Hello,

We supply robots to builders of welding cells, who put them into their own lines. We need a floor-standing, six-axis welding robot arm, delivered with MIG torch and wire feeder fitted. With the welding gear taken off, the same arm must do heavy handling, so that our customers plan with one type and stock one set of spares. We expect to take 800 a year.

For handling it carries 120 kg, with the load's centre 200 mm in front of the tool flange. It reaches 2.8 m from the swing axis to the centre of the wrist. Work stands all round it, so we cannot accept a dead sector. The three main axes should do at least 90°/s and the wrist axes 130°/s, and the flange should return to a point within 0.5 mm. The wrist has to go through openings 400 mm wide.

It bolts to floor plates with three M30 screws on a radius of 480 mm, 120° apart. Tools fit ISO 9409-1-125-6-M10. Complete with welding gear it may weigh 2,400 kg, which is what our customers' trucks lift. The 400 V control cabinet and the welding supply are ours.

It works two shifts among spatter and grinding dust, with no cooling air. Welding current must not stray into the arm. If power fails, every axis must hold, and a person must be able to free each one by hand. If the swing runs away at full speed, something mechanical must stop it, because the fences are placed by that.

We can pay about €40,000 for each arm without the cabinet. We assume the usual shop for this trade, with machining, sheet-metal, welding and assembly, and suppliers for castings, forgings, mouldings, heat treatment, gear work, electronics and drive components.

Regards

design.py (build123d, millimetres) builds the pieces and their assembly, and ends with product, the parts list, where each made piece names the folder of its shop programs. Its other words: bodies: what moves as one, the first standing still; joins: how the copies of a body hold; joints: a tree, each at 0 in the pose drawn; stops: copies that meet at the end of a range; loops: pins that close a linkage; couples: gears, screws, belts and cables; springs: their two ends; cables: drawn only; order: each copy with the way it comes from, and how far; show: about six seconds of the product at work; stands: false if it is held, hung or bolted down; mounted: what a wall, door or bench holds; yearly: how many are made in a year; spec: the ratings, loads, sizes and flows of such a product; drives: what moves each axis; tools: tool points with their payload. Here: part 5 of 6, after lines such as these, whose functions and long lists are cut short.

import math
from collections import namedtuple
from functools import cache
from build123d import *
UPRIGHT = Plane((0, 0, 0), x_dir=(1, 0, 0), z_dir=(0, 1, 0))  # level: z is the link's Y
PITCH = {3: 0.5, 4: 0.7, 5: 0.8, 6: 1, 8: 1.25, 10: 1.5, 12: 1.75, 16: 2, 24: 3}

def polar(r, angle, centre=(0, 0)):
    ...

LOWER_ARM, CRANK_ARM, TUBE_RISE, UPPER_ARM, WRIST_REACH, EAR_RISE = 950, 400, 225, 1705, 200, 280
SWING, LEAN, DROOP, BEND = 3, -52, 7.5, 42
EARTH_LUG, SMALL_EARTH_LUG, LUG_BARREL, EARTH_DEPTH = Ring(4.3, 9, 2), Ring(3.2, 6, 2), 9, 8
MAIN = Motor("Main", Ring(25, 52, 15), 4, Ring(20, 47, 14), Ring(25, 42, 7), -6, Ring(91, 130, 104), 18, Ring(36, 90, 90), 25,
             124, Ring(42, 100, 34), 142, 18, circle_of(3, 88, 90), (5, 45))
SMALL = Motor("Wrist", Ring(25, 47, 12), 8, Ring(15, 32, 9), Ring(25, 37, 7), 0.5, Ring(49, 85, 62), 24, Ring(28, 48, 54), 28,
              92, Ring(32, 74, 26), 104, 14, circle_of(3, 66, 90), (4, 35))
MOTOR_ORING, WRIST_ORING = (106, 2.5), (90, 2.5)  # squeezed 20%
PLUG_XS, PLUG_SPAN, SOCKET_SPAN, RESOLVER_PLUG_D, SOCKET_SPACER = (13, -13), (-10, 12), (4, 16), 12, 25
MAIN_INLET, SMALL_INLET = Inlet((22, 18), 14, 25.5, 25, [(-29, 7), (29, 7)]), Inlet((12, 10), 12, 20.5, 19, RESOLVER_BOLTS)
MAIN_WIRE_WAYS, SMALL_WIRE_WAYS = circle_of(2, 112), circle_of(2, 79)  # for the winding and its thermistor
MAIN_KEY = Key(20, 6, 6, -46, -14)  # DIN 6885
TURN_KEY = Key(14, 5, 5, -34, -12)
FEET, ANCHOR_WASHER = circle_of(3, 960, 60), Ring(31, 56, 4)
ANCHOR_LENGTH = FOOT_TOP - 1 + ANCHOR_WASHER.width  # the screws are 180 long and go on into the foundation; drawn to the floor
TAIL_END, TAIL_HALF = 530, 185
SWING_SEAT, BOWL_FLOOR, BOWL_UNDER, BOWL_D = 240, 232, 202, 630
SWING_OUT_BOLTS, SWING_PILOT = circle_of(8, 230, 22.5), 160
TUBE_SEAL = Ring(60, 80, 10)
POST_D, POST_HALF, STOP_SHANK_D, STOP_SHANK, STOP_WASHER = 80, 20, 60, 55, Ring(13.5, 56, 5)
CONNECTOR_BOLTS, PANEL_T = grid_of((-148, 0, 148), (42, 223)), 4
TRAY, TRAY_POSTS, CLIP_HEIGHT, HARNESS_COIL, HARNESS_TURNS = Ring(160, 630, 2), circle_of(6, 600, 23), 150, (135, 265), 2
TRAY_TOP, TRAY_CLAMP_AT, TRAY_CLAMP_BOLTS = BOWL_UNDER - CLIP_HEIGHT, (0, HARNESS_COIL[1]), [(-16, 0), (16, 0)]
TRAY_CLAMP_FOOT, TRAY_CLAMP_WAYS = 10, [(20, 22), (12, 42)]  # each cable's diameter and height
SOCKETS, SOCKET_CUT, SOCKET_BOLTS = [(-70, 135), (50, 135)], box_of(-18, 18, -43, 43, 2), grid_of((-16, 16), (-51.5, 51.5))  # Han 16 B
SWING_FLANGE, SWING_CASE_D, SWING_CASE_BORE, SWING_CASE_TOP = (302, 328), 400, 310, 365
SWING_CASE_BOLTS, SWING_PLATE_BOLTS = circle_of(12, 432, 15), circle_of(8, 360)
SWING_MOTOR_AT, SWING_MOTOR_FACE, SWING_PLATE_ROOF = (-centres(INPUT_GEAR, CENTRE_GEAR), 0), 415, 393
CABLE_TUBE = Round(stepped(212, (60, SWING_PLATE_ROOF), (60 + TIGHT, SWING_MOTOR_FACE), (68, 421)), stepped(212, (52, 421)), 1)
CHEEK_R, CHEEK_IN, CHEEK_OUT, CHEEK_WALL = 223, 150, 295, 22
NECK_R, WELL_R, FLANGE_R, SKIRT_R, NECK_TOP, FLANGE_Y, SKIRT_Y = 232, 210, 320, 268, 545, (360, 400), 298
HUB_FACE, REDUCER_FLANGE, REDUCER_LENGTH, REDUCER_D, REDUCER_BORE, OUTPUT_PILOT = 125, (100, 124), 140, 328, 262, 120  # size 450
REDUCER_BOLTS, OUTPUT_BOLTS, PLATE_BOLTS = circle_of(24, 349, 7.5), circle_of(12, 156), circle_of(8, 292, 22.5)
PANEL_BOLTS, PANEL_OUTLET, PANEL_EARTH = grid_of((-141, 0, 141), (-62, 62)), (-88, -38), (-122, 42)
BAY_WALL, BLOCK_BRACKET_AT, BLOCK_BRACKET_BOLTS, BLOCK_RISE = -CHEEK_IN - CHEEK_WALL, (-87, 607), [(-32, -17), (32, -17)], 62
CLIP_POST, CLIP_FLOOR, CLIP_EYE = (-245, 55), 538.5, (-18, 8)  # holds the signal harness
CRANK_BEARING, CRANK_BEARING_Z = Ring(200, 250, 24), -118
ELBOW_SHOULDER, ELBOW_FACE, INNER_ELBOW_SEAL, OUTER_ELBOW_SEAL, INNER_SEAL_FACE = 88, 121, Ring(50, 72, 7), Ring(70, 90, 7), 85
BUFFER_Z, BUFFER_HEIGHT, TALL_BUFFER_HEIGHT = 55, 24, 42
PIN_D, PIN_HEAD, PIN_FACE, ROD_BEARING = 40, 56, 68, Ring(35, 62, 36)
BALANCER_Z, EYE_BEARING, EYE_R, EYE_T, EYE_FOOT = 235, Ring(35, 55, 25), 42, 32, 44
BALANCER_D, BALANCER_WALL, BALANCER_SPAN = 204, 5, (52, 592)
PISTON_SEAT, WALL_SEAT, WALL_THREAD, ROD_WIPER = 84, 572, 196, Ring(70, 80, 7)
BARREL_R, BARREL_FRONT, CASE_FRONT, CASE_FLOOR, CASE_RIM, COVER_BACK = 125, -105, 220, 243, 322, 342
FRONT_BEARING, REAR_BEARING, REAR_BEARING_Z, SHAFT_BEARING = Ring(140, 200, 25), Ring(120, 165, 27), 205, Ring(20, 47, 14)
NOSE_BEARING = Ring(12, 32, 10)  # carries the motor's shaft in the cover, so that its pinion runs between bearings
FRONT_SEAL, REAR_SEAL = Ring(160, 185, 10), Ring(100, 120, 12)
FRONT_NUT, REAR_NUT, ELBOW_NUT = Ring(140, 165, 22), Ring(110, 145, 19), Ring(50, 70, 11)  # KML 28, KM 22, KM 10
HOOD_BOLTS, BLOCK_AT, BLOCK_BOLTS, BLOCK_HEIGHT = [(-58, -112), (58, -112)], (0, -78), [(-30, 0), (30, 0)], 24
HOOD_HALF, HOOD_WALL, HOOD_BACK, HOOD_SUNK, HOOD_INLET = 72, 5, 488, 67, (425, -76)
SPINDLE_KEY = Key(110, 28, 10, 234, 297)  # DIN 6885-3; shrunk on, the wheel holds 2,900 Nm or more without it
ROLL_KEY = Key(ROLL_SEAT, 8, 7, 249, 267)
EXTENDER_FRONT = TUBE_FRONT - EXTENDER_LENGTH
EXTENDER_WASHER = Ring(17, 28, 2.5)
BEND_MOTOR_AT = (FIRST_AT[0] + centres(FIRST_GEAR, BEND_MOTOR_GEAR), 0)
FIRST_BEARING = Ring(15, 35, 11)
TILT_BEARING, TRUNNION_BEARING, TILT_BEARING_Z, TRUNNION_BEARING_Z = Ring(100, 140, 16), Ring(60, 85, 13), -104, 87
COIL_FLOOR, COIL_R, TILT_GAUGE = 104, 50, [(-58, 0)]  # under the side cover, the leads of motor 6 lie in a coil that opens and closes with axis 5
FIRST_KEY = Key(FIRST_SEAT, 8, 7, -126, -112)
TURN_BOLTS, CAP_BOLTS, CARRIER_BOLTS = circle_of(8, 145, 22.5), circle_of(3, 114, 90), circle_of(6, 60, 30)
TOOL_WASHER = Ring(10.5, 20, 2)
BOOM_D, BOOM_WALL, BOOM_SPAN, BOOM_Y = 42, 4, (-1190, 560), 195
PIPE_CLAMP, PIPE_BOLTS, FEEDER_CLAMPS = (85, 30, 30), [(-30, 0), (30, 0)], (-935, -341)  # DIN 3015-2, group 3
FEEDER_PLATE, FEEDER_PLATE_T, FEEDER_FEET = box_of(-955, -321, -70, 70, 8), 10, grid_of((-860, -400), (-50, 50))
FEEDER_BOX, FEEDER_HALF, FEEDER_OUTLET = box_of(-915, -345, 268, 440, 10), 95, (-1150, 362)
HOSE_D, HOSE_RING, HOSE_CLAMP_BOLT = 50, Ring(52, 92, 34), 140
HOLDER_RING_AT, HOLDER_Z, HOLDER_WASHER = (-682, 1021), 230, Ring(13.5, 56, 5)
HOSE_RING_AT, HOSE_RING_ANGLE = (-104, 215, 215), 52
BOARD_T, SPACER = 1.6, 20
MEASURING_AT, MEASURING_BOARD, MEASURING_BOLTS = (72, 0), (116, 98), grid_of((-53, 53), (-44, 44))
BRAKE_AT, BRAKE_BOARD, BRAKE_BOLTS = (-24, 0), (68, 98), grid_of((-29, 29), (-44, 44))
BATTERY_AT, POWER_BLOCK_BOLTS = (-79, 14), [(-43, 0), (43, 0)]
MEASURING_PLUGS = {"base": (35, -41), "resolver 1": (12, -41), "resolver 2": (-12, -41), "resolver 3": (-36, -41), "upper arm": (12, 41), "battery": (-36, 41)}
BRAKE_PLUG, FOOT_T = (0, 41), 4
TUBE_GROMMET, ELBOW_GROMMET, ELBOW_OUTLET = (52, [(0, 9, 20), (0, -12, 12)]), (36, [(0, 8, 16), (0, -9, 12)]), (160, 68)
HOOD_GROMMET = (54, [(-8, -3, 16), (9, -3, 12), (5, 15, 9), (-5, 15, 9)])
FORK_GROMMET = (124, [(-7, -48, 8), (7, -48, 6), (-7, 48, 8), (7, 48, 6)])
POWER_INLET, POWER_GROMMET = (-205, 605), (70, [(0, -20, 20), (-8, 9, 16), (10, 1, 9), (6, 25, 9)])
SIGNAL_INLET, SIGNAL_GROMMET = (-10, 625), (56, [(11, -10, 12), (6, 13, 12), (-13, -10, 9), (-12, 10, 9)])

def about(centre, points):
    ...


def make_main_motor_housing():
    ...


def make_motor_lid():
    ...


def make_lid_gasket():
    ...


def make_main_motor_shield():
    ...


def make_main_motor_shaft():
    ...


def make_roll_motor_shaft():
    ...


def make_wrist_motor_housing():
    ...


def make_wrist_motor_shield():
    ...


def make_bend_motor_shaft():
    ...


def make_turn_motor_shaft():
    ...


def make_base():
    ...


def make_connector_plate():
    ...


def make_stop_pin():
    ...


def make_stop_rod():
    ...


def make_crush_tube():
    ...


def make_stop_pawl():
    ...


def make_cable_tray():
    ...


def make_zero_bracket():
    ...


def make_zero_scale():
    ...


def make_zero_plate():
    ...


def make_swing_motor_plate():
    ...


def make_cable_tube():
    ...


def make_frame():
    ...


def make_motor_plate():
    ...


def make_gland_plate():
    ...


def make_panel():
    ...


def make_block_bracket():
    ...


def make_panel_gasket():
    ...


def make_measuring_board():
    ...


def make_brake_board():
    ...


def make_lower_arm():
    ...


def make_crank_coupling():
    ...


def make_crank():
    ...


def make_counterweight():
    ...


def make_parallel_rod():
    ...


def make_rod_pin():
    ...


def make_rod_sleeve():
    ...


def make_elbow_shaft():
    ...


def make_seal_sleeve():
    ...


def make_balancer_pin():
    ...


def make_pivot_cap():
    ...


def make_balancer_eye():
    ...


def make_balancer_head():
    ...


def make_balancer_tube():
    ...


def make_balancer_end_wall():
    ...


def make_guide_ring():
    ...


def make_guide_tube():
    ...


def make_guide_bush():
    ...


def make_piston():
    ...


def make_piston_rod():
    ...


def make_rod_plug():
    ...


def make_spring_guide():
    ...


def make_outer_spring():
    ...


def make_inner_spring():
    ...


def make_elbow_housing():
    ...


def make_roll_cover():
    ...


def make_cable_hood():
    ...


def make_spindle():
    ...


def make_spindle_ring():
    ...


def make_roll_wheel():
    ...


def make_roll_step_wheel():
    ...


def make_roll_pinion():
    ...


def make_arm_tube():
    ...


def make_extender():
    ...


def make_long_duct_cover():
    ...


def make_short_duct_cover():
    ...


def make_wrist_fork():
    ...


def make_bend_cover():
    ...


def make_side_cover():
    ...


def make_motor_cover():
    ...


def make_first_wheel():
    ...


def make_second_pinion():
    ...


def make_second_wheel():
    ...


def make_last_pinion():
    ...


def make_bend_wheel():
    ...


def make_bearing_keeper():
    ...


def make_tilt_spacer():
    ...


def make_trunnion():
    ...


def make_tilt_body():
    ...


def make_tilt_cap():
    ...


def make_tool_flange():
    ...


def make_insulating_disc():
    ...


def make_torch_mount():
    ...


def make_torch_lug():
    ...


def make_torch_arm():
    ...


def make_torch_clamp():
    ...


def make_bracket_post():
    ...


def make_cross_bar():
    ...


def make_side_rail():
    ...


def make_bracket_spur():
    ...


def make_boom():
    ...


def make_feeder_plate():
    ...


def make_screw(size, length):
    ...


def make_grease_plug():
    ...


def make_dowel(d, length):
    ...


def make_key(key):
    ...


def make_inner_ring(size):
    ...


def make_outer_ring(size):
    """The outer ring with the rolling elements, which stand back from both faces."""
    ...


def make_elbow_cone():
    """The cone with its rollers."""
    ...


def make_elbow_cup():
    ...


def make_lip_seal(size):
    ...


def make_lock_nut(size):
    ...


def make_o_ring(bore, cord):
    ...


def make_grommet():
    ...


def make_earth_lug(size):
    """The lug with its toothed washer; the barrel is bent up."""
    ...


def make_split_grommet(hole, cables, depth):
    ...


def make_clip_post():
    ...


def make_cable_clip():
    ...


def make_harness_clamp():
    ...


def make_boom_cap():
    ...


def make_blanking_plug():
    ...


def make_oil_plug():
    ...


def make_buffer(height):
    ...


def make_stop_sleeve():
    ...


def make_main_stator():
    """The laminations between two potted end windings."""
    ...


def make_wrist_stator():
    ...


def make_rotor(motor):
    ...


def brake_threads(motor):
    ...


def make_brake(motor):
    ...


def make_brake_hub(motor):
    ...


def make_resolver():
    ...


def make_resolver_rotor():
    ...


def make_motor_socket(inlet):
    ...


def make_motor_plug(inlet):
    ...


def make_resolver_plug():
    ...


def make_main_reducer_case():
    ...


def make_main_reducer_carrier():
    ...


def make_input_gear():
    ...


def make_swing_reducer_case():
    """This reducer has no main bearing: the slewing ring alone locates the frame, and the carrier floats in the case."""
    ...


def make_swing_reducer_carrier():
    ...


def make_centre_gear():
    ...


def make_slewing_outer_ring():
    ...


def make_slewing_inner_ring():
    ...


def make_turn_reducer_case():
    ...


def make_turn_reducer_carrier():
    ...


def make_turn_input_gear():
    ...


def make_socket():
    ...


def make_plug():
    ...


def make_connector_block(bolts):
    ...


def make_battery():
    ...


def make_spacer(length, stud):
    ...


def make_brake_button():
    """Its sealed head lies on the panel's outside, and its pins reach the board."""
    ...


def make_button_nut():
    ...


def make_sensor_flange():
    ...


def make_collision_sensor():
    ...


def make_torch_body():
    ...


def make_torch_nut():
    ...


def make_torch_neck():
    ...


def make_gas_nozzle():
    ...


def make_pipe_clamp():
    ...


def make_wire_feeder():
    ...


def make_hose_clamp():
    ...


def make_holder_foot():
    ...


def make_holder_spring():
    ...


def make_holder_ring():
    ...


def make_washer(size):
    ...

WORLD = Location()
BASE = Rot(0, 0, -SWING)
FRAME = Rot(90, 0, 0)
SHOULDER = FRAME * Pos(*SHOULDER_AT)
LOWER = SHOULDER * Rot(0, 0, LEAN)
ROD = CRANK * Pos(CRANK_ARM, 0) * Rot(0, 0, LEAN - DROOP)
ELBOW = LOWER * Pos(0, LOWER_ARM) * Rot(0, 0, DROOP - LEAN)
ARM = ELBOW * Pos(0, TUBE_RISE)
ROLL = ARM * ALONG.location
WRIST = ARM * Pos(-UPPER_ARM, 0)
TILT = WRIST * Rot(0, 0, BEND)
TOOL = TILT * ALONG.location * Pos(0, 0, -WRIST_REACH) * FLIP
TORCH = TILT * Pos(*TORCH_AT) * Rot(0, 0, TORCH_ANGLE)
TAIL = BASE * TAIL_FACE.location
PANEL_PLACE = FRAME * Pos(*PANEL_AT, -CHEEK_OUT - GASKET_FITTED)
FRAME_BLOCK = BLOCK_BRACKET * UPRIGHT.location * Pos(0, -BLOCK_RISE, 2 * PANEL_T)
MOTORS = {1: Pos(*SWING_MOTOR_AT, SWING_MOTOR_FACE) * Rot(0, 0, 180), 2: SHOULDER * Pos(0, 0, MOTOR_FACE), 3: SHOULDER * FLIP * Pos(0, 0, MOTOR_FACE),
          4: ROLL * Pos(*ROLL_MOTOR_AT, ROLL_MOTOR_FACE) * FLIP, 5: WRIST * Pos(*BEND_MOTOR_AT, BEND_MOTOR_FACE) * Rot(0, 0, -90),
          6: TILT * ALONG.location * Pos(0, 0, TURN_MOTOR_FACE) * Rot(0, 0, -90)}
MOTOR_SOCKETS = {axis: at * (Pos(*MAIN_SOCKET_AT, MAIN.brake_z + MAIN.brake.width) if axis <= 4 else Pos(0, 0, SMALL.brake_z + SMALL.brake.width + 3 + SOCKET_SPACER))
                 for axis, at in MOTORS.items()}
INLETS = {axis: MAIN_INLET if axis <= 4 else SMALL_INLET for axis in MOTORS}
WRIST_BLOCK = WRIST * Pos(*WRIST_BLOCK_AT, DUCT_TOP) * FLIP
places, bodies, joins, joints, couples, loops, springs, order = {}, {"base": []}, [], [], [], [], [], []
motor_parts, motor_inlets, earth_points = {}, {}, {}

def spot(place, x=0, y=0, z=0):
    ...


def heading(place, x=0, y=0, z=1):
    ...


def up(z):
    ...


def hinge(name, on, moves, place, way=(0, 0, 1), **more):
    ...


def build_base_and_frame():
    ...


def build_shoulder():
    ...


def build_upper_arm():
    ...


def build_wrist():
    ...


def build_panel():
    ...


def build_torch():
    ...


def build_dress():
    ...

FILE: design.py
# The controller also keeps axes 2 and 3 within 65 degrees of a square parallelogram; "after" gives one pose for each
# The ranges are the bare robot's: hose and torch lead, while fitted, allow less on axes 1, 4, 5 and 6
hinge("axis 1", "base", "frame", up(SKIRT_Y), range=[-180 - SWING, 180 - SWING])
hinge("axis 2", "frame", "lower arm", SHOULDER, range=[-70 - LEAN, 70 - LEAN], after={"axis 3": -DROOP})
hinge("axis 3", "frame", "crank", SHOULDER, range=[-28 - DROOP, 105 - DROOP], after={"axis 2": 38.5 - LEAN})
hinge("elbow", "lower arm", "elbow housing", ELBOW)
hinge("rod pivot", "crank", "parallel rod", ROD)
hinge("axis 4", "elbow housing", "arm tube", ROLL, range=[-300, 300])
hinge("axis 5", "arm tube", "tilt body", WRIST, range=[-120 - BEND, 120 - BEND])
hinge("axis 6", "tilt body", "tool flange", TOOL * up(-40), range=[-300, 300])
loops.append({"between": ["parallel rod", "elbow housing"], "at": spot(ELBOW, CRANK_ARM), "axis": heading(ELBOW)})
for build in (build_base_and_frame, build_shoulder, build_upper_arm, build_wrist, build_panel, build_torch, build_dress):
    build()


def copies(piece, shape):
    return [place * shape for place in places[piece]]


# ================================================================ the product
ORANGE, SLATE, DARK, EARTH = "#e0693a paint", "#46586a paint", "blackened steel", "green plastic"
IRON, CAST_ALUMINIUM, ALUMINIUM = "ductile iron", "aluminium A356", "aluminium 6061-T6"
S235, S355, C45, ALLOY, GEAR_STEEL = "mild steel S235", "structural steel S355", "steel C45", "alloy steel 42CrMo4", "case-hardening steel 16MnCr5"
MAIN_REDUCER = "cycloidal reducer size 450, ratio 192.4, with main bearings and output seal"
SWING_REDUCER = "hollow cycloidal reducer size 320, ratio 35.61, component set without main bearing, with output seal, centre gear and input gear"
TURN_REDUCER = "cycloidal reducer size 42, ratio 81, with main bearings and output seal"


def made(folder, material, finish, **more):
    return {"folder": folder, "material": material, "finish": finish, **more}


def bought(name, grams, finish, **more):
    return {"bought": name, "grams": grams, "finish": finish, **more}


def thread(male, d, z0, z1, point=(0, 0), pitch=None, at=WORLD):
    return {"male": male, "d": d, "pitch": pitch or PITCH[d], "from": spot(at, *point, z0), "to": spot(at, *point, z1)}


def tapped_in(points, d, z0, z1, at=WORLD):
    return [thread(False, d, z0, z1, point, at=at) for point in points]


def bearing_rings(piece, name, size, grams, inner=0.35):
    return {f"{piece} {ring} ring": bought(f"{name} {size.bore}x{size.outside}x{size.width}", round(share * grams), "steel")
            for ring, share in (("inner", inner), ("outer", 1 - inner))}


def lip_seal(size, grams):
    return bought(f"radial lip seal {size.bore}x{size.outside}x{size.width}", grams, "black rubber", material="rubber NBR")


def lock_nut(size, pitch, grams):
    return bought(f"slotted lock nut M{size.bore}x{pitch}", grams, "steel", threads=[thread(False, size.bore, 0, size.width, pitch=pitch)])


def parallel_key(key):
    length = key.z1 - key.z0
    return bought(f"parallel key DIN 6885 A {key.width}x{key.height}x{length}", round(key.width * key.height * length * 0.0075), "steel")


FEEDER_THREADS = tapped_in(FEEDER_FEET, 8, 0, 16, UPRIGHT.location * up(BOOM_Y + PIPE_CLAMP[1] + FEEDER_PLATE_T))


def drive(axis, rated, peak, speed):
    return {"joint": f"axis {axis}", "by": motor_parts[axis], "rated": rated, "peak": peak, "speed": speed, "brake": True}


def on(body, place, *points):
    return [(body, Vector(spot(place, *point))) for point in points]


def lead(d, corners, finish="black rubber", bend=4):
    """A cable that is laid straight from corner to corner, and bent at so many diameters where there is room."""
    points = [p for _, p in corners]
    legs = [b - a for a, b in zip(points, points[1:])]
    wanted = [0, *[bend * d * math.tan(math.radians(a.get_angle(b)) / 2) for a, b in zip(legs, legs[1:])], 0]
    room = [min(1, leg.length / (a + b or 1)) for leg, a, b in zip(legs, wanted, wanted[1:])]
    taken = [0, *[length * min(pair) for length, pair in zip(wanted[1:], zip(room, room[1:]))], 0]
    stations = []
    for k, leg in enumerate(legs):
        for end, sign in ((k, 1), (k + 1, -1)):
            at = points[end] + leg.normalized() * sign * taken[end]
            if not stations or (at - stations[-1][1]).length > d / 2:
                stations.append((corners[end][0], at, leg))
    return {"d": d, "finish": finish, "through": [[body, [round(v, 1) for v in at], [round(v, 3) for v in way.normalized()]] for body, at, way in stations]}


def spliced(first, *others):
    """One cable from lengths that are laid end to end."""
    return {**first, "through": first["through"] + [station for length in others for station in length["through"][1:]]}


def to_earth(name, out):
    return on(*earth_points[name], (0, 0, out), (0, 0, LUG_BARREL))


def in_frame(*points):
    return on("frame", FRAME, *points)


def frame_block(x, y, out):
    return on("frame", FRAME_BLOCK, (x, y, BLOCK_HEIGHT), (x, y, out))


def measuring_plug(name, out, x=0):
    return on("frame", PANEL_PLACE * Pos(*MEASURING_AT) * Pos(*MEASURING_PLUGS[name]), (x, 0, SPACER + BOARD_T), (x, 0, out))


def arm_block(x, y, out):
    return on("elbow housing", ROLL * Pos(*BLOCK_AT, COVER_BACK), (x, y, BLOCK_HEIGHT), (x, y, out))


def into_motor(axis, body, plug, drop):
    """The last straight run to a motor's power plug (0) or resolver plug (1)."""
    return on(body, MOTOR_SOCKETS[axis], *[(PLUG_XS[plug], y, INLETS[axis].rise) for y in (-drop, PLUG_SPAN[0])])


def out_of_bay(centre, grommet, way, inside, outside):
    """From the boards' bay through one way of a grommet, between two values of the frame's z."""
    (x, y), = about(centre, [grommet[1][way][:2]])
    return in_frame(*[(x, y, z) for z in (inside, BAY_WALL, outside)])


def power_way(way, inside, outside):
    return out_of_bay(POWER_INLET, POWER_GROMMET, way, inside, outside)


def signal_way(way, inside, outside):
    return out_of_bay(SIGNAL_INLET, SIGNAL_GROMMET, way, inside, outside)


def wrist_block(x, y, out):
    return on("arm tube", WRIST_BLOCK, (x, y, BLOCK_HEIGHT), (x, y, out))


def panel_way(plug, inside, outside):
    return on("frame", PANEL_PLACE * Pos(*PANEL_OUTLET), (-PLUG_XS[plug], 0, inside), (-PLUG_XS[plug], 0, outside))


def through_the_base(way, bow, onward):
    """From a socket to the clamp on the tray, round the coil and up the cable tube, whose two grommets hold it against twist."""
    (d, height), (_, y, _), (inner, outer), sides = TRAY_CLAMP_WAYS[way], TUBE_GROMMET[1][way], HARNESS_COIL, 8 * HARNESS_TURNS
    level, mouth = TRAY_TOP + 10 + 17 * way, on("frame", WORLD, (0, y, CABLE_TUBE.outer[0][1] - 10))
    clamp = on("base", BASE * Pos(*TRAY_CLAMP_AT, TRAY_TOP + height), (bow, 0, 0), (-10, 0, 0))
    coil = [(*polar((outer - (outer - inner) * (k + 0.5) / sides) / math.cos(math.radians(22.5)), 112.5 + 45 * k), level) for k in range(1, sides)]
    turns = (on("base", BASE, (-105, outer, TRAY_TOP + height)) + on("base", WORLD, *coil[:8])
             + on("frame", WORLD, *coil[8:], (-inner, inner, level), (-inner, y, level), (0, y, level)))
    return spliced(lead(d, on("base", TAIL * Pos(*SOCKETS[way]), (0, 0, -12), (0, 0, bow - TAIL_END)) + clamp),
                   lead(d, clamp[1:] + turns + mouth, bend=outer / d), lead(d, mouth + in_frame((0, SWING_PLATE_ROOF, -y)) + onward, bend=3 + way))


def up_the_arm(z, y):
    """In a slack bow round the shoulder, through the lower arm, in a second bow over the elbow and into the hood."""
    return (in_frame((-390, 800, z)) + on("lower arm", LOWER, (-190, 30, z), (-70, 130, z), (-70, 270, z), (20, 440, z), (20, 705, z))
            + on("lower arm", ELBOW, (-350 - y, 68 + y, z))
            + on("elbow housing", ELBOW, (-215, 68 + y, z), (160, 68 + y, z + 18), (160, 68 + y, y - 148), (425 + y, 20 + y, y - 148), (425 + y, 146, y - 148)))


def down_the_tube(way):
    """A lead hangs slack from the hood to the fork's grommet: these 1.7 m take the twist of axis 4, 180 degrees a metre at most."""
    x, y, _ = FORK_GROMMET[1][way]
    return (on("elbow housing", ROLL, (x, y / 8, 410 + y / 8), (x, y / 8, 100))
            + on("arm tube", ROLL, (x, y / 8 - 40, -550), (x, y, EXTENDER_FRONT + 120), (x, y, EXTENDER_FRONT - 45), (x, math.copysign(63, y), EXTENDER_FRONT - 85)))


TURN_PLUG_X = (TILT.inverse() * MOTOR_SOCKETS[6]).position.X + SMALL_INLET.rise


def round_the_trunnion(y, z):
    """From the tunnel, a coil of a turn and three quarters that starts at the height z, and down through the trunnion."""
    corner = COIL_R / math.cos(math.radians(22.5))
    coil = [(*polar(corner + 2.5 * max(k - 8, 0), 45 + 45 * k), z + 1.9 * k) for k in range(13)]
    return (on("arm tube", WRIST, (236, 2 * y, 102), (150, 2 * y, 102), (110, y, z), (76, y, z), *coil[:7]) + on("tilt body", WRIST, *coil[7:])
            + on("tilt body", TILT, (-46, -52, z + 26), (2, -52, z + 27), (2, y, z + 27), (2, y, 52), (TURN_PLUG_X, 2.5 * y, 52)))


def motor_tails(axis, body):
    """From the power plug to the winding, the brake and the earth lug, and from the other to the thermistor and the resolver."""
    motor, ways, resolver = (MAIN, MAIN_WIRE_WAYS, (-13, -13, 190)) if axis <= 4 else (SMALL, SMALL_WIRE_WAYS, (-4, 15, 148))
    rise = (MOTORS[axis].inverse() * MOTOR_SOCKETS[axis]).position.Z + INLETS[axis].rise
    power, signal = (on(body, MOTOR_SOCKETS[axis] * up(INLETS[axis].rise), (x, 14, 0), (x, 21, 0), (math.copysign(34, x), 21, 0)) for x in PLUG_XS)
    ends = [(4, power, ways[0], motor.shield_z - 7, "red plastic"), (2, power, (30, 12), motor.brake_z + motor.brake.width, "blue plastic"),
            (2, signal, ways[1], motor.stator_z + motor.stator.width, "white plastic")]
    return [*[lead(d, start + on(body, MOTORS[axis], (*point, rise), (*point, z)), finish) for d, start, point, z, finish in ends],
            lead(2, power + to_earth(axis, rise - motor.brake_z), EARTH), lead(2, signal[:2] + on(body, MOTORS[axis], resolver), "grey plastic")]


CLIP_WAY = FRAME * UPRIGHT.location * Pos(*CLIP_POST, CLIP_FLOOR + CLIP_HEIGHT) * Pos(0, *CLIP_EYE)
HOSE_WAY = Location(Plane(HOSE_RING_AT, z_dir=(*polar(1, HOSE_RING_ANGLE), 0)))
cables = [
    # power and signal cables on the floor, and their harnesses up to the frame
    lead(20, on("base", TAIL * Pos(*SOCKETS[0], 74), (0, -70, 0)) + on("base", BASE, (603, -70, 10), (800, -90, 10), (900, 150, 10), (780, 480, 10))),
    lead(12, on("base", TAIL * Pos(*SOCKETS[1], 74), (0, -70, 0)) + on("base", BASE, (603, 50, 6), (740, 40, 6), (820, 190, 6), (740, 470, 6))),
    through_the_base(0, 385, in_frame((0, 570, -9), (-50, 574, -88)) + power_way(0, -234, -88)[::-1] + frame_block(19, 0, 50)[:1]),
    through_the_base(1, 430, in_frame((0, 615, 12)) + signal_way(0, -216, -100)[::-1] + in_frame((89, 647, -205), (92, 540, -222)) + measuring_plug("base", 57)[::-1]),
    # earth leads
    *[lead(4, on("base", TAIL, (x, y, -12), (x, y, -45)) + to_earth(name, out), EARTH) for name, x, y, out in (("connector plate", -80, 168, 45), ("base", -80, 102, 70))],
    lead(4, frame_block(30, 10, 64) + to_earth("bay", 30)[1:], EARTH),
    lead(4, frame_block(-32, -9, 65) + in_frame((-276, 638, -227), (-288, 687, -240)) + to_earth("panel", 43), EARTH),
    lead(4, to_earth("neck", 150) + in_frame((-390, 800, 30)) + on("lower arm", LOWER, (-190, 30, 30)) + to_earth("lower arm", 50), EARTH),
    lead(4, arm_block(0, -12, 45) + to_earth("roll cover", 45), EARTH),
    lead(4, wrist_block(-22, 10, 40) + to_earth("motor cover", 40), EARTH),
    # motors 1 to 3: power with brake, and resolver with thermistor
    lead(9, frame_block(0, 9, 50)[:1] + power_way(2, -225, -112) + into_motor(1, "frame", 0, 72)),
    lead(9, measuring_plug("resolver 1", 50) + in_frame((90, 599, -229), (36, 523, -170)) + signal_way(2, -217, -112) + into_motor(1, "frame", 1, 72)),
    lead(9, frame_block(-20, 9, 50)[:1] + power_way(3, -225, -60) + in_frame((-199, 615, 70), (-179, 625, 200), (-179, 625, 360)) + into_motor(2, "frame", 0, 120), ORANGE),
    lead(9, measuring_plug("resolver 2", 75) + in_frame((-95, 647, -239), (-46, 709, -208)) + signal_way(3, -201, -110)
         + in_frame((-60, 644, -60), (-198, 642, 100), (-205, 625, 200), (-205, 625, 360)) + into_motor(2, "frame", 1, 120), ORANGE),
    lead(9, frame_block(33, -9, 54) + in_frame((-253, 536, -215), (-258, 631, -244)) + panel_way(0, 31, -65) + into_motor(3, "frame", 0, 110), ORANGE),
    lead(9, measuring_plug("resolver 3", 51) + in_frame((-100, 543, -249)) + panel_way(1, 32, -85) + into_motor(3, "frame", 1, 140), ORANGE),
    # battery and brake buttons
    *[lead(2, on("frame", PANEL_PLACE * Pos(*BATTERY_AT), (15, 12 - 1.5 * side, 36), (90, 12 - 1.5 * side, 36)) + measuring_plug("battery", 36, 1.25 * side)[::-1], finish)
      for side, finish in ((-1, "red plastic"), (1, "black plastic"))],
    lead(6, frame_block(-33, 10, 114) + in_frame((-205, 685, -233)) + on("frame", PANEL_PLACE * Pos(*BRAKE_AT) * Pos(*BRAKE_PLUG), (0, 0, 49), (0, 0, SPACER + BOARD_T))),
    # harnesses to the upper arm
    lead(16, frame_block(-10, -6, 50)[:1] + power_way(1, -240, -100) + in_frame((-222, 680, 10)) + up_the_arm(10, 8) + arm_block(-15, -1, 91)[::-1]),
    lead(12, measuring_plug("upper arm", 66) + in_frame((102, 582, -254), (74, 739, -193)) + signal_way(1, -216, -95)
         + on("frame", CLIP_WAY, (115, 0, 0), (-65, 0, 0)) + up_the_arm(-10, -9) + arm_block(0, -1, 74)[::-1]),

    # motor 4
    *[lead(9, arm_block(x, 10, 78 + 10 * k) + on("elbow housing", ELBOW, (420 + 10 * k, 164, -40), (420 + 10 * k, 164, z), (420 + 10 * k, 98, z)) + into_motor(4, "elbow housing", k, 80))
      for k, (x, z) in enumerate(((6, -192), (-5, -218)))],
    # motors 5 and 6, each with a screened power lead (7 x 0.5 mm2) and a resolver lead of four screened pairs; all four unplug under the motor cover
    *[lead(d, arm_block(19, y, 74) + down_the_tube(2 + plug) + on("arm tube", WRIST, (x, 63, 7 - 14 * plug)) + into_motor(5, "arm tube", plug, BEND_MOTOR_AT[0] - x))
      for plug, (d, y, x) in enumerate(((8, 3, 257), (6, 11, 245)))],
    *[lead(d, arm_block(x, -9, 62) + down_the_tube(plug) + on("arm tube", WRIST, (285, -63, 7 - 14 * plug)) + wrist_block(6 + 12 * plug, -8, 101 + 14 * plug)[::-1])
      for plug, (d, x) in enumerate(((8, 11), (6, 20)))],
    *[lead(d, wrist_block(-10, y, 90) + on("arm tube", WRIST, (236, 2 * side + 12, 18)) + round_the_trunnion(side, z) + into_motor(6, "tilt body", plug, 0)[1:], bend=bend)
      for plug, (d, y, side, z, bend) in enumerate(((8, -11, -4, 109, 3.2), (6, 2, 4.5, 116.5, 4.2)))],
    *[tail for axis, body in enumerate(("frame", "frame", "frame", "elbow housing", "arm tube", "tilt body"), 1) for tail in motor_tails(axis, body)],
    # welding hose, torch lead and the collision sensor's lead
    lead(HOSE_D, on("elbow housing", ARM, (-345, 380, 0), (-230, 380, 0), (90, 470, -140), (230, 540, 90)) + on("elbow housing", ARM * HOSE_WAY, (0, 0, 250), (0, 0, 0), (0, 0, -90))
         + on("lower arm", WORLD, (75, -385, 1385)) + on("frame", WORLD, (-120, -385, 1140), (-380, -385, 980))
         + on("frame", FRAME * Pos(*HOLDER_RING_AT, HOLDER_Z), (-18, -16, 180), (0, 0, 0), (22, 16, -205), (50, -500, -205)) + on("base", WORLD, (-640, 205, 25), (-560, 500, 25)), bend=16),
    lead(34, on("elbow housing", ARM, (*FEEDER_OUTLET, 0), (-1240, 362, 0), (-1470, 195, 0), (-1603, 188, 0))
         + on("arm tube", ARM, (-1740, 182, 0)) + on("tool flange", TORCH, (-405, 0, 0), (-130, 0, 0)), bend=8),
    lead(5, on("tool flange", TILT, (-250, 37, 0), (-250, 75, 0)) + on("tool flange", TORCH, (-110, 56, 0), (-110, 34, 0))),
]

if __name__ == "__main__":
    assembly = Compound(children=[
        *copies("Base", make_base()),  # Base
        *copies("Frame", make_frame()),  # Frame
        *copies("Lower arm", make_lower_arm()),  # Lower arm
        *copies("Crank", make_crank()),  # Crank
        *copies("Counterweight", make_counterweight()),  # Counterweight
        *copies("Parallel rod", make_parallel_rod()),  # Parallel rod
        *copies("Elbow housing", make_elbow_housing()),  # Elbow housing
        *copies("Arm tube", make_arm_tube()),  # Arm tube
        *copies("Extender", make_extender()),  # Extender
        *copies("Wrist fork", make_wrist_fork()),  # Wrist fork
        *copies("Tilt body", make_tilt_body()),  # Tilt body
        *copies("Spindle", make_spindle()),  # Spindle
        *copies("Motor plate", make_motor_plate()),  # Motor plate
        *copies("Swing motor plate", make_swing_motor_plate()),  # Swing motor plate
        *copies("Roll cover", make_roll_cover()),  # Roll cover
        *copies("Cable hood", make_cable_hood()),  # Cable hood
        *copies("Bend cover", make_bend_cover()),  # Bend cover
        *copies("Side cover", make_side_cover()),  # Side cover
        *copies("Motor cover", make_motor_cover()),  # Motor cover
        *copies("Main motor housing", make_main_motor_housing()),  # Main motor housing
        *copies("Main motor shield", make_main_motor_shield()),  # Main motor shield
        *copies("Wrist motor housing", make_wrist_motor_housing()),  # Wrist motor housing
        *copies("Wrist motor shield", make_wrist_motor_shield()),  # Wrist motor shield
        *copies("Tilt cap", make_tilt_cap()),  # Tilt cap
        *copies("Main motor shaft", make_main_motor_shaft()),  # Main motor shaft
        *copies("Turn motor shaft", make_turn_motor_shaft()),  # Turn motor shaft
        *copies("Roll motor shaft", make_roll_motor_shaft()),  # Roll motor shaft
        *copies("Bend motor shaft", make_bend_motor_shaft()),  # Bend motor shaft
        *copies("Roll wheel", make_roll_wheel()),  # Roll wheel
        *copies("Roll step wheel", make_roll_step_wheel()),  # Roll step wheel
        *copies("Roll pinion", make_roll_pinion()),  # Roll pinion
        *copies("First wheel", make_first_wheel()),  # First wheel
        *copies("Second pinion", make_second_pinion()),  # Second pinion
        *copies("Second wheel", make_second_wheel()),  # Second wheel
        *copies("Last pinion", make_last_pinion()),  # Last pinion
        *copies("Bend wheel", make_bend_wheel()),  # Bend wheel
        *copies("Elbow shaft", make_elbow_shaft()),  # Elbow shaft
        *copies("Balancer pin", make_balancer_pin()),  # Balancer pin
        *copies("Rod pin", make_rod_pin()),  # Rod pin
        *copies("Tool flange", make_tool_flange()),  # Tool flange
        *copies("Crank coupling", make_crank_coupling()),  # Crank coupling
        *copies("Rod sleeve", make_rod_sleeve()),  # Rod sleeve
        *copies("Pivot cap", make_pivot_cap()),  # Pivot cap
        *copies("Spindle ring", make_spindle_ring()),  # Spindle ring
        *copies("Trunnion", make_trunnion()),  # Trunnion
        *copies("Stop pin", make_stop_pin()),  # Stop pin
        *copies("Torch mount", make_torch_mount()),  # Torch mount
        *copies("Cable tube", make_cable_tube()),  # Cable tube
        *copies("Balancer tube", make_balancer_tube()),  # Balancer tube
        *copies("Balancer head", make_balancer_head()),  # Balancer head
        *copies("Balancer end wall", make_balancer_end_wall()),  # Balancer end wall
        *copies("Balancer eye", make_balancer_eye()),  # Balancer eye
        *copies("Guide tube", make_guide_tube()),  # Guide tube
        *copies("Piston", make_piston()),  # Piston
        *copies("Piston rod", make_piston_rod()),  # Piston rod
        *copies("Rod plug", make_rod_plug()),  # Rod plug
        *copies("Guide ring", make_guide_ring()),  # Guide ring
        *copies("Guide bush", make_guide_bush()),  # Guide bush
        *copies("Outer spring", make_outer_spring()),  # Outer spring
        *copies("Inner spring", make_inner_spring()),  # Inner spring
        *copies("Motor lid", make_motor_lid()),  # Motor lid
        *copies("Gland plate", make_gland_plate()),  # Gland plate
        *copies("Panel", make_panel()),  # Panel
        *copies("Long duct cover", make_long_duct_cover()),  # Long duct cover
        *copies("Short duct cover", make_short_duct_cover()),  # Short duct cover
        *copies("Zero bracket", make_zero_bracket()),  # Zero bracket
        *copies("Connector plate", make_connector_plate()),  # Connector plate
        *copies("Zero scale", make_zero_scale()),  # Zero scale
        *copies("Bearing keeper", make_bearing_keeper()),  # Bearing keeper
        *copies("Torch arm", make_torch_arm()),  # Torch arm
        *copies("Feeder plate", make_feeder_plate()),  # Feeder plate
        *copies("Boom", make_boom()),  # Boom
        *copies("Bracket post", make_bracket_post()),  # Bracket post
        *copies("Cross bar", make_cross_bar()),  # Cross bar
        *copies("Side rail", make_side_rail()),  # Side rail
        *copies("Bracket spur", make_bracket_spur()),  # Bracket spur
        *copies("Insulating disc", make_insulating_disc()),  # Insulating disc
        *copies("Torch lug", make_torch_lug()),  # Torch lug
        *copies("Torch clamp", make_torch_clamp()),  # Torch clamp
        *copies("Measuring board", make_measuring_board()),  # Measuring board
        *copies("Brake board", make_brake_board()),  # Brake board
        *copies("Seal sleeve", make_seal_sleeve()),  # Seal sleeve
        *copies("Stop rod", make_stop_rod()),  # Stop rod
        *copies("Tilt spacer", make_tilt_spacer()),  # Tilt spacer
        *copies("Spring guide", make_spring_guide()),  # Spring guide
        *copies("Stop pawl", make_stop_pawl()),  # Stop pawl
        *copies("Zero plate", make_zero_plate()),  # Zero plate
        *copies("Panel gasket", make_panel_gasket()),  # Panel gasket
        *copies("Lid gasket", make_lid_gasket()),  # Lid gasket
        *copies("Crush tube", make_crush_tube()),  # Crush tube
        *copies("Cable tray", make_cable_tray()),  # Cable tray
        *copies("Block bracket", make_block_bracket()),  # Block bracket
        *copies("Main stator", make_main_stator()),  # Main stator
        *copies("Main rotor", make_rotor(MAIN)),  # Main rotor
        *copies("Main brake", make_brake(MAIN)),  # Main brake
        *copies("Main brake hub", make_brake_hub(MAIN)),  # Main brake hub
        *copies("Wrist stator", make_wrist_stator()),  # Wrist stator
        *copies("Wrist rotor", make_rotor(SMALL)),  # Wrist rotor
        *copies("Wrist brake", make_brake(SMALL)),  # Wrist brake
        *copies("Wrist brake hub", make_brake_hub(SMALL)),  # Wrist brake hub
        *copies("Resolver", make_resolver()),  # Resolver
        *copies("Resolver rotor", make_resolver_rotor()),  # Resolver rotor
        *copies("Main reducer case", make_main_reducer_case()),  # Main reducer case
        *copies("Main reducer carrier", make_main_reducer_carrier()),  # Main reducer carrier
        *copies("Input gear", make_input_gear()),  # Input gear
        *copies("Swing reducer case", make_swing_reducer_case()),  # Swing reducer case
        *copies("Swing reducer carrier", make_swing_reducer_carrier()),  # Swing reducer carrier
        *copies("Centre gear", make_centre_gear()),  # Centre gear
        *copies("Swing input gear", make_input_gear()),  # Swing input gear
        *copies("Turn reducer case", make_turn_reducer_case()),  # Turn reducer case
        *copies("Turn reducer carrier", make_turn_reducer_carrier()),  # Turn reducer carrier
        *copies("Turn input gear", make_turn_input_gear()),  # Turn input gear
        *copies("Slewing outer ring", make_slewing_outer_ring()),  # Slewing outer ring
        *copies("Slewing inner ring", make_slewing_inner_ring()),  # Slewing inner ring
        *copies("Main motor seal", make_lip_seal(MAIN.seal)),  # Main motor seal
        *copies("Wrist motor seal", make_lip_seal(SMALL.seal)),  # Wrist motor seal
        *copies("Tube seal", make_lip_seal(TUBE_SEAL)),  # Tube seal
        *copies("Front seal", make_lip_seal(FRONT_SEAL)),  # Front seal
        *copies("Rear seal", make_lip_seal(REAR_SEAL)),  # Rear seal
        *copies("Inner elbow seal", make_lip_seal(INNER_ELBOW_SEAL)),  # Inner elbow seal
        *copies("Outer elbow seal", make_lip_seal(OUTER_ELBOW_SEAL)),  # Outer elbow seal
        *copies("Grease plug", make_grease_plug()),  # Grease plug
        *copies("Front lock nut", make_lock_nut(FRONT_NUT)),  # Front lock nut
        *copies("Rear lock nut", make_lock_nut(REAR_NUT)),  # Rear lock nut
        *copies("Elbow lock nut", make_lock_nut(ELBOW_NUT)),  # Elbow lock nut
        *copies("Motor key", make_key(MAIN_KEY)),  # Motor key
        *copies("Turn key", make_key(TURN_KEY)),  # Turn key
        *copies("Roll key", make_key(ROLL_KEY)),  # Roll key
        *copies("Wrist key", make_key(FIRST_KEY)),  # Wrist key
        *copies("Spindle key", make_key(SPINDLE_KEY)),  # Spindle key
        *copies("Dowel 10x20", make_dowel(10, 20)),  # Dowel 10x20
        *copies("Dowel 6x14", make_dowel(6, 14)),  # Dowel 6x14
        *copies("Motor O-ring", make_o_ring(*MOTOR_ORING)),  # Motor O-ring
        *copies("Wrist O-ring", make_o_ring(*WRIST_ORING)),  # Wrist O-ring
        *copies("Grommet", make_grommet()),  # Grommet
        *copies("Blanking plug", make_blanking_plug()),  # Blanking plug
        *copies("Hood grommet", make_split_grommet(*HOOD_GROMMET, HOOD_WALL + 1)),  # Hood grommet
        *copies("Elbow grommet", make_split_grommet(*ELBOW_GROMMET, 20)),  # Elbow grommet
        *copies("Tube grommet", make_split_grommet(*TUBE_GROMMET, 20)),  # Tube grommet
        *copies("Fork grommet", make_split_grommet(*FORK_GROMMET, 20)),  # Fork grommet
        *copies("Power grommet", make_split_grommet(*POWER_GROMMET, CHEEK_WALL)),  # Power grommet
        *copies("Signal grommet", make_split_grommet(*SIGNAL_GROMMET, CHEEK_WALL)),  # Signal grommet
        *copies("Clip post", make_clip_post()),  # Clip post
        *copies("Cable clip", make_cable_clip()),  # Cable clip
        *copies("Harness clamp", make_harness_clamp()),  # Harness clamp
        *copies("Earth lug", make_earth_lug(EARTH_LUG)),  # Earth lug
        *copies("Small earth lug", make_earth_lug(SMALL_EARTH_LUG)),  # Small earth lug
        *copies("Boom cap", make_boom_cap()),  # Boom cap
        *copies("Tool washer", make_washer(TOOL_WASHER)),  # Tool washer
        *copies("Bracket washer", make_washer(TOOL_WASHER)),  # Bracket washer
        *copies("Oil plug", make_oil_plug()),  # Oil plug
        *copies("Buffer", make_buffer(BUFFER_HEIGHT)),  # Buffer
        *copies("Tall buffer", make_buffer(TALL_BUFFER_HEIGHT)),  # Tall buffer
        *copies("Stop sleeve", make_stop_sleeve()),  # Stop sleeve
        *copies("Stop washer", make_washer(STOP_WASHER)),  # Stop washer
        *copies("Extender washer", make_washer(EXTENDER_WASHER)),  # Extender washer
        *copies("Rod wiper", make_lip_seal(ROD_WIPER)),  # Rod wiper
        *copies("Motor socket", make_motor_socket(MAIN_INLET)),  # Motor socket
        *copies("Wrist motor socket", make_motor_socket(SMALL_INLET)),  # Wrist motor socket
        *copies("Motor plug", make_motor_plug(MAIN_INLET)),  # Motor plug
        *copies("Wrist motor plug", make_motor_plug(SMALL_INLET)),  # Wrist motor plug
        *copies("Resolver plug", make_resolver_plug()),  # Resolver plug
        *copies("Socket", make_socket()),  # Socket
        *copies("Plug", make_plug()),  # Plug
        *copies("Arm connector block", make_connector_block(BLOCK_BOLTS)),  # Arm connector block
        *copies("Frame connector block", make_connector_block(POWER_BLOCK_BOLTS)),  # Frame connector block
        *copies("Battery", make_battery()),  # Battery
        *copies("Spacer", make_spacer(SPACER, PANEL_T)),  # Spacer
        *copies("Socket spacer", make_spacer(SOCKET_SPACER, 8)),  # Socket spacer
        *copies("Button nut", make_button_nut()),  # Button nut
        *copies("Brake button", make_brake_button()),  # Brake button
        *copies("Sensor flange", make_sensor_flange()),  # Sensor flange
        *copies("Collision sensor", make_collision_sensor()),  # Collision sensor
        *copies("Torch body", make_torch_body()),  # Torch body
        *copies("Torch nut", make_torch_nut()),  # Torch nut
        *copies("Torch neck", make_torch_neck()),  # Torch neck
        *copies("Gas nozzle", make_gas_nozzle()),  # Gas nozzle
        *copies("Pipe clamp", make_pipe_clamp()),  # Pipe clamp
        *copies("Wire feeder", make_wire_feeder()),  # Wire feeder
        *copies("Hose clamp", make_hose_clamp()),  # Hose clamp
        *copies("Holder foot", make_holder_foot()),  # Holder foot
        *copies("Holder spring", make_holder_spring()),  # Holder spring
        *copies("Holder ring", make_holder_ring()),  # Holder ring
        *copies("Holder washer", make_washer(HOLDER_WASHER)),  # Holder washer
        *copies("Anchor screw", make_screw(30, ANCHOR_LENGTH)),  # Anchor screw
        *copies("Anchor washer", make_washer(ANCHOR_WASHER)),  # Anchor washer
        *copies("Main front bearing inner ring", make_inner_ring(MAIN.front)),  # Main front bearing inner ring
        *copies("Main front bearing outer ring", make_outer_ring(MAIN.front)),  # Main front bearing outer ring
        *copies("Main rear bearing inner ring", make_inner_ring(MAIN.rear)),  # Main rear bearing inner ring
        *copies("Main rear bearing outer ring", make_outer_ring(MAIN.rear)),  # Main rear bearing outer ring
        *copies("Wrist front bearing inner ring", make_inner_ring(SMALL.front)),  # Wrist front bearing inner ring
        *copies("Wrist front bearing outer ring", make_outer_ring(SMALL.front)),  # Wrist front bearing outer ring
        *copies("Wrist rear bearing inner ring", make_inner_ring(SMALL.rear)),  # Wrist rear bearing inner ring
        *copies("Wrist rear bearing outer ring", make_outer_ring(SMALL.rear)),  # Wrist rear bearing outer ring
        *copies("Crank bearing inner ring", make_inner_ring(CRANK_BEARING)),  # Crank bearing inner ring
        *copies("Crank bearing outer ring", make_outer_ring(CRANK_BEARING)),  # Crank bearing outer ring
        *copies("Rod bearing inner ring", make_inner_ring(ROD_BEARING)),  # Rod bearing inner ring
        *copies("Rod bearing outer ring", make_outer_ring(ROD_BEARING)),  # Rod bearing outer ring
        *copies("Elbow bearing inner ring", make_elbow_cone()),  # Elbow bearing inner ring
        *copies("Elbow bearing outer ring", make_elbow_cup()),  # Elbow bearing outer ring
        *copies("Eye bearing inner ring", make_inner_ring(EYE_BEARING)),  # Eye bearing inner ring
        *copies("Eye bearing outer ring", make_outer_ring(EYE_BEARING)),  # Eye bearing outer ring
        *copies("Front bearing inner ring", make_inner_ring(FRONT_BEARING)),  # Front bearing inner ring
        *copies("Front bearing outer ring", make_outer_ring(FRONT_BEARING)),  # Front bearing outer ring
        *copies("Rear bearing inner ring", make_inner_ring(REAR_BEARING)),  # Rear bearing inner ring
        *copies("Rear bearing outer ring", make_outer_ring(REAR_BEARING)),  # Rear bearing outer ring
        *copies("Shaft bearing inner ring", make_inner_ring(SHAFT_BEARING)),  # Shaft bearing inner ring
        *copies("Shaft bearing outer ring", make_outer_ring(SHAFT_BEARING)),  # Shaft bearing outer ring
        *copies("Nose bearing inner ring", make_inner_ring(NOSE_BEARING)),  # Nose bearing inner ring
        *copies("Nose bearing outer ring", make_outer_ring(NOSE_BEARING)),  # Nose bearing outer ring
        *copies("First bearing inner ring", make_inner_ring(FIRST_BEARING)),  # First bearing inner ring
        *copies("First bearing outer ring", make_outer_ring(FIRST_BEARING)),  # First bearing outer ring
        *copies("Tilt bearing inner ring", make_inner_ring(TILT_BEARING)),  # Tilt bearing inner ring
        *copies("Tilt bearing outer ring", make_outer_ring(TILT_BEARING)),  # Tilt bearing outer ring
        *copies("Trunnion bearing inner ring", make_inner_ring(TRUNNION_BEARING)),  # Trunnion bearing inner ring
        *copies("Trunnion bearing outer ring", make_outer_ring(TRUNNION_BEARING)),  # Trunnion bearing outer ring
        *copies("Screw M3x6", make_screw(3, 6)),  # Screw M3x6
        *copies("Screw M3x8", make_screw(3, 8)),  # Screw M3x8
        *copies("Screw M4x6", make_screw(4, 6)),  # Screw M4x6
        *copies("Screw M4x8", make_screw(4, 8)),  # Screw M4x8
        *copies("Screw M4x10", make_screw(4, 10)),  # Screw M4x10
        *copies("Screw M4x12", make_screw(4, 12)),  # Screw M4x12
        *copies("Screw M4x35", make_screw(4, 35)),  # Screw M4x35
        *copies("Screw M5x12", make_screw(5, 12)),  # Screw M5x12
        *copies("Screw M5x16", make_screw(5, 16)),  # Screw M5x16
        *copies("Screw M5x20", make_screw(5, 20)),  # Screw M5x20
        *copies("Screw M5x45", make_screw(5, 45)),  # Screw M5x45
        *copies("Screw M6x12", make_screw(6, 12)),  # Screw M6x12
        *copies("Screw M6x16", make_screw(6, 16)),  # Screw M6x16
        *copies("Screw M6x20", make_screw(6, 20)),  # Screw M6x20
        *copies("Screw M6x25", make_screw(6, 25)),  # Screw M6x25
        *copies("Screw M6x30", make_screw(6, 30)),  # Screw M6x30
        *copies("Screw M6x40", make_screw(6, 40)),  # Screw M6x40
        *copies("Screw M8x16", make_screw(8, 16)),  # Screw M8x16
        *copies("Screw M8x20", make_screw(8, 20)),  # Screw M8x20
        *copies("Screw M8x25", make_screw(8, 25)),  # Screw M8x25
        *copies("Screw M8x90", make_screw(8, 90)),  # Screw M8x90
        *copies("Screw M10x25", make_screw(10, 25)),  # Screw M10x25
        *copies("Screw M10x35", make_screw(10, 35)),  # Screw M10x35
        *copies("Screw M10x40", make_screw(10, 40)),  # Screw M10x40
        *copies("Screw M10x45", make_screw(10, 45)),  # Screw M10x45
        *copies("Screw M10x50", make_screw(10, 50)),  # Screw M10x50
        *copies("Screw M10x60", make_screw(10, 60)),  # Screw M10x60
        *copies("Screw M10x80", make_screw(10, 80)),  # Screw M10x80
        *copies("Screw M10x90", make_screw(10, 90)),  # Screw M10x90
        *copies("Screw M12x25", make_screw(12, 25)),  # Screw M12x25
        *copies("Screw M12x45", make_screw(12, 45)),  # Screw M12x45
        *copies("Screw M12x65", make_screw(12, 65)),  # Screw M12x65
        *copies("Screw M12x75", make_screw(12, 75)),  # Screw M12x75
        *copies("Screw M16x50", make_screw(16, 50)),  # Screw M16x50
        *copies("Screw M16x65", make_screw(16, 65)),  # Screw M16x65
        *copies("Screw M16x150", make_screw(16, 150)),  # Screw M16x150
        *copies("Screw M16x200", make_screw(16, 200)),  # Screw M16x200
    ])

product = {
    "name": "Six-axis welding robot, 2.8 m, 120 kg",
    "yearly": 800,
    "pieces": {
        "Base": made("base", IRON, ORANGE),
        "Frame": made("frame", IRON, ORANGE),
        "Lower arm": made("lower_arm", IRON, ORANGE),
        "Crank": made("crank", IRON, ORANGE),
        "Counterweight": made("counterweight", "cast steel", ORANGE),  # grey iron this thick would sink
        "Parallel rod": made("parallel_rod", IRON, ORANGE),
        "Elbow housing": made("elbow_housing", IRON, ORANGE, threads=[thread(False, 24, -30, 30)]),
        "Arm tube": made("arm_tube", IRON, ORANGE),
        "Extender": made("extender", CAST_ALUMINIUM, ORANGE),
        "Wrist fork": made("wrist_fork", IRON, ORANGE),
        "Tilt body": made("tilt_body", IRON, ORANGE),
        "Spindle": made("spindle", IRON, "steel"),
        "Motor plate": made("motor_plate", IRON, ORANGE),
        "Swing motor plate": made("swing_motor_plate", IRON, ORANGE),
        "Roll cover": made("roll_cover", CAST_ALUMINIUM, ORANGE),
        "Cable hood": made("cable_hood", CAST_ALUMINIUM, ORANGE),
        "Bend cover": made("bend_cover", CAST_ALUMINIUM, ORANGE),
        "Side cover": made("side_cover", CAST_ALUMINIUM, ORANGE),
        "Motor cover": made("motor_cover", CAST_ALUMINIUM, ORANGE),
        "Main motor housing": made("main_motor_housing", CAST_ALUMINIUM, ORANGE),
        "Main motor shield": made("main_motor_shield", ALUMINIUM, "aluminium"),
        "Wrist motor housing": made("wrist_motor_housing", ALUMINIUM, "aluminium"),
        "Wrist motor shield": made("wrist_motor_shield", ALUMINIUM, "aluminium"),
        "Tilt cap": made("tilt_cap", ALUMINIUM, ORANGE),
        "Main motor shaft": made("main_motor_shaft", ALLOY, "steel"),
        "Turn motor shaft": made("turn_motor_shaft", ALLOY, "steel"),
        "Roll motor shaft": made("roll_motor_shaft", GEAR_STEEL, "steel"),
        "Bend motor shaft": made("bend_motor_shaft", GEAR_STEEL, "steel"),
        "Roll wheel": made("roll_wheel", GEAR_STEEL, "steel"),
        "Roll step wheel": made("roll_step_wheel", GEAR_STEEL, "steel"),
        "Roll pinion": made("roll_pinion", GEAR_STEEL, "steel"),
        "First wheel": made("first_wheel", GEAR_STEEL, "steel"),
        "Second pinion": made("second_pinion", GEAR_STEEL, "steel"),
        "Second wheel": made("second_wheel", GEAR_STEEL, "steel"),
        "Last pinion": made("last_pinion", GEAR_STEEL, "steel"),
        "Bend wheel": made("bend_wheel", GEAR_STEEL, "steel"),
        "Elbow shaft": made("elbow_shaft", ALLOY, "steel", threads=[thread(True, 24, 1, 25)]),
        "Balancer pin": made("balancer_pin", ALLOY, ORANGE),
        "Rod pin": made("rod_pin", ALLOY, DARK),
        "Tool flange": made("tool_flange", ALLOY, DARK),
        "Crank coupling": made("crank_coupling", C45, "steel"),
        "Rod sleeve": made("rod_sleeve", C45, DARK),
        "Pivot cap": made("pivot_cap", C45, ORANGE),
        "Spindle ring": made("spindle_ring", C45, ORANGE),
        "Trunnion": made("trunnion", C45, "steel"),
        "Stop pin": made("stop_pin", C45, ORANGE),
        "Torch mount": made("torch_mount", C45, DARK),
        "Cable tube": made("cable_tube", S355, "steel"),
        "Balancer tube": made("balancer_tube", S355, ORANGE, threads=[thread(False, WALL_THREAD, WALL_SEAT - 3, BALANCER_SPAN[1], pitch=2)]),
        "Balancer head": made("balancer_head", S355, ORANGE),
        "Balancer end wall": made("balancer_end_wall", S355, ORANGE, threads=[thread(True, WALL_THREAD, WALL_SEAT, 588, pitch=2)]),
        "Balancer eye": made("balancer_eye", "cast steel", ORANGE),
        "Guide tube": made("guide_tube", S355, "steel"),
        "Piston": made("piston", S355, "steel"),
        "Piston rod": made("piston_rod", S355, "chrome", threads=[thread(False, 52, 597, 620, pitch=2)]),
        "Rod plug": made("rod_plug", S355, ORANGE, threads=[thread(True, 52, 598, 615, pitch=2)]),
        "Guide ring": made("guide_ring", "phosphor bronze", "bronze"),
        "Guide bush": made("guide_bush", "phosphor bronze", "bronze"),
        "Outer spring": made("outer_spring", "spring steel", DARK),
        "Inner spring": made("inner_spring", "spring steel", DARK),
        "Motor lid": made("motor_lid", S235, ORANGE),
        "Gland plate": made("gland_plate", S235, ORANGE),
        "Panel": made("panel", S235, ORANGE),
        "Long duct cover": made("long_duct_cover", S235, ORANGE),
        "Short duct cover": made("short_duct_cover", S235, ORANGE),
        "Zero bracket": made("zero_bracket", S235, ORANGE),
        "Connector plate": made("connector_plate", S235, "zinc steel"),
        "Zero scale": made("zero_scale", S235, DARK),
        "Bearing keeper": made("bearing_keeper", C45, DARK),
        "Torch arm": made("torch_arm", S235, DARK),
        "Feeder plate": made("feeder_plate", S235, "zinc steel"),
        "Boom": made("boom", S355, "zinc steel"),
        "Bracket post": made("bracket_post", S235, SLATE),
        "Cross bar": made("cross_bar", S235, SLATE),
        "Side rail": made("side_rail", S235, SLATE),
        "Bracket spur": made("bracket_spur", S235, SLATE),
        "Insulating disc": made("insulating_disc", "phenolic laminate", "#d8c29a plastic"),
        "Torch lug": made("torch_lug", "brass C360", "brass"),
        "Torch clamp": made("torch_clamp", ALUMINIUM, "aluminium"),
        "Measuring board": made("measuring_board", "FR4", "green plastic"),
        "Brake board": made("brake_board", "FR4", "green plastic"),
        "Seal sleeve": made("seal_sleeve", C45, "steel"),
        "Stop rod": made("stop_rod", ALLOY, DARK),
        "Tilt spacer": made("tilt_spacer", C45, "steel"),
        "Spring guide": made("spring_guide", S355, "steel"),
        "Stop pawl": made("stop_pawl", ALLOY, DARK),
        "Zero plate": made("zero_plate", S235, "zinc steel"),
        "Panel gasket": made("panel_gasket", "foam", "black rubber"),
        "Lid gasket": made("lid_gasket", "foam", "black rubber"),
        "Crush tube": made("crush_tube", S235, ORANGE),
        "Cable tray": made("cable_tray", S235, "zinc steel"),
        "Block bracket": made("block_bracket", S235, "zinc steel"),
        "Main stator": bought("frameless AC servo motor 5 kW 17 Nm 400 V 12 A with PTC thermistor", 4500, "copper"),
        "Main rotor": bought("frameless AC servo motor 5 kW 17 Nm 400 V 12 A with PTC thermistor", 3400, "steel"),
        "Main brake": bought("spring-applied brake 24 V 24 W 32 Nm", 1500, DARK, threads=tapped_in(brake_threads(MAIN), 3, MAIN.brake.width, MAIN.brake.width - 7)),
        "Main brake hub": bought("spring-applied brake 24 V 24 W 32 Nm", 150, "steel"),
        "Wrist stator": bought("frameless AC servo motor 1.7 kW 5.5 Nm 400 V 4 A with PTC thermistor", 1400, "copper"),
        "Wrist rotor": bought("frameless AC servo motor 1.7 kW 5.5 Nm 400 V 4 A with PTC thermistor", 480, "steel"),
        "Wrist brake": bought("spring-applied brake 24 V 12 W 8 Nm", 600, DARK, threads=tapped_in(brake_threads(SMALL), 3, SMALL.brake.width, SMALL.brake.width - 7)),
        "Wrist brake hub": bought("spring-applied brake 24 V 12 W 8 Nm", 80, "steel"),
        "Resolver": bought("frameless resolver size 15", 90, "steel"),
        "Resolver rotor": bought("frameless resolver size 15", 35, "copper"),
        "Main reducer case": bought(MAIN_REDUCER, 29000, DARK, threads=tapped_in(PLATE_BOLTS, 10, REDUCER_LENGTH, REDUCER_LENGTH - 20)),
        "Main reducer carrier": bought(MAIN_REDUCER, 37200, "steel"),
        "Input gear": bought(MAIN_REDUCER, 240, "steel"),
        "Swing reducer case": bought(SWING_REDUCER, 38000, DARK, threads=tapped_in(SWING_PLATE_BOLTS, 10, SWING_CASE_TOP, SWING_CASE_TOP - 20)),
        "Swing reducer carrier": bought(SWING_REDUCER, 42000, "steel", threads=tapped_in(SWING_OUT_BOLTS, 16, SWING_SEAT, SWING_SEAT + 30)),
        "Centre gear": bought(SWING_REDUCER, 4800, "steel"),
        "Swing input gear": bought(SWING_REDUCER, 240, "steel"),
        "Turn reducer case": bought(TURN_REDUCER, 2600, DARK),
        "Turn reducer carrier": bought(TURN_REDUCER, 3600, "steel", threads=tapped_in(CARRIER_BOLTS, 10, 26, 6)),
        "Turn input gear": bought(TURN_REDUCER, 75, "steel"),
        "Slewing outer ring": bought("sealed crossed roller slewing bearing 474x614x56", 25500, "steel"),
        "Slewing inner ring": bought("sealed crossed roller slewing bearing 474x614x56", 22000, "steel"),
        "Main motor seal": lip_seal(MAIN.seal, 10),
        "Wrist motor seal": lip_seal(SMALL.seal, 8),
        "Tube seal": lip_seal(TUBE_SEAL, 40),
        "Front seal": lip_seal(FRONT_SEAL, 130),
        "Rear seal": lip_seal(REAR_SEAL, 80),
        "Inner elbow seal": lip_seal(INNER_ELBOW_SEAL, 28),
        "Outer elbow seal": lip_seal(OUTER_ELBOW_SEAL, 35),
        "Grease plug": {"bought": "ISO4026 M6x8", "finish": DARK},
        "Front lock nut": lock_nut(FRONT_NUT, 2, 900),
        "Rear lock nut": lock_nut(REAR_NUT, 2, 650),
        "Elbow lock nut": lock_nut(ELBOW_NUT, 1.5, 130),
        "Motor key": parallel_key(MAIN_KEY),
        "Turn key": parallel_key(TURN_KEY),
        "Roll key": parallel_key(ROLL_KEY),
        "Wrist key": parallel_key(FIRST_KEY),
        "Spindle key": parallel_key(SPINDLE_KEY),
        "Dowel 10x20": {"bought": "ISO2338 10x20"},
        "Dowel 6x14": {"bought": "ISO2338 6x14"},
        "Motor O-ring": {"bought": "ORING 106x2.5"},
        "Wrist O-ring": {"bought": "ORING 90x2.5"},
        "Grommet": bought("split cable grommet 9 in 20", 5, "black rubber", material="rubber NBR"),
        "Blanking plug": bought("rubber blanking plug 38", 20, "black rubber", material="rubber NBR"),
        "Hood grommet": bought("split strain-relief grommet 54, four cables", 25, "black rubber", material="rubber NBR"),
        "Elbow grommet": bought("split strain-relief grommet 36, two cables", 24, "black rubber", material="rubber NBR"),
        "Tube grommet": bought("split strain-relief grommet 52, two cables", 54, "black rubber", material="rubber NBR"),
        "Fork grommet": bought("split strain-relief grommet 124, four cables", 340, "black rubber", material="rubber NBR"),
        "Power grommet": bought("split strain-relief grommet 70, four cables", 100, "black rubber", material="rubber NBR"),
        "Signal grommet": bought("split strain-relief grommet 56, four cables", 70, "black rubber", material="rubber NBR"),
        "Clip post": bought("hexagon spacer M6x150", 170, "zinc steel", threads=[thread(True, 6, 0, -10), thread(False, 6, CLIP_HEIGHT, CLIP_HEIGHT - 12)]),
        "Cable clip": bought("rubber-lined cable clip DIN 3016, 12", 10, "zinc steel"),

        "Harness clamp": bought("two-tier strain-relief clamp for cables of 20 and 12", 130, "zinc steel", threads=tapped_in(TRAY_CLAMP_BOLTS, 6, 0, TRAY_CLAMP_FOOT)),
        "Earth lug": bought("ring lug M4 with toothed washer", 2, "brass"),
        "Small earth lug": bought("ring lug M3 with toothed washer", 1, "brass"),
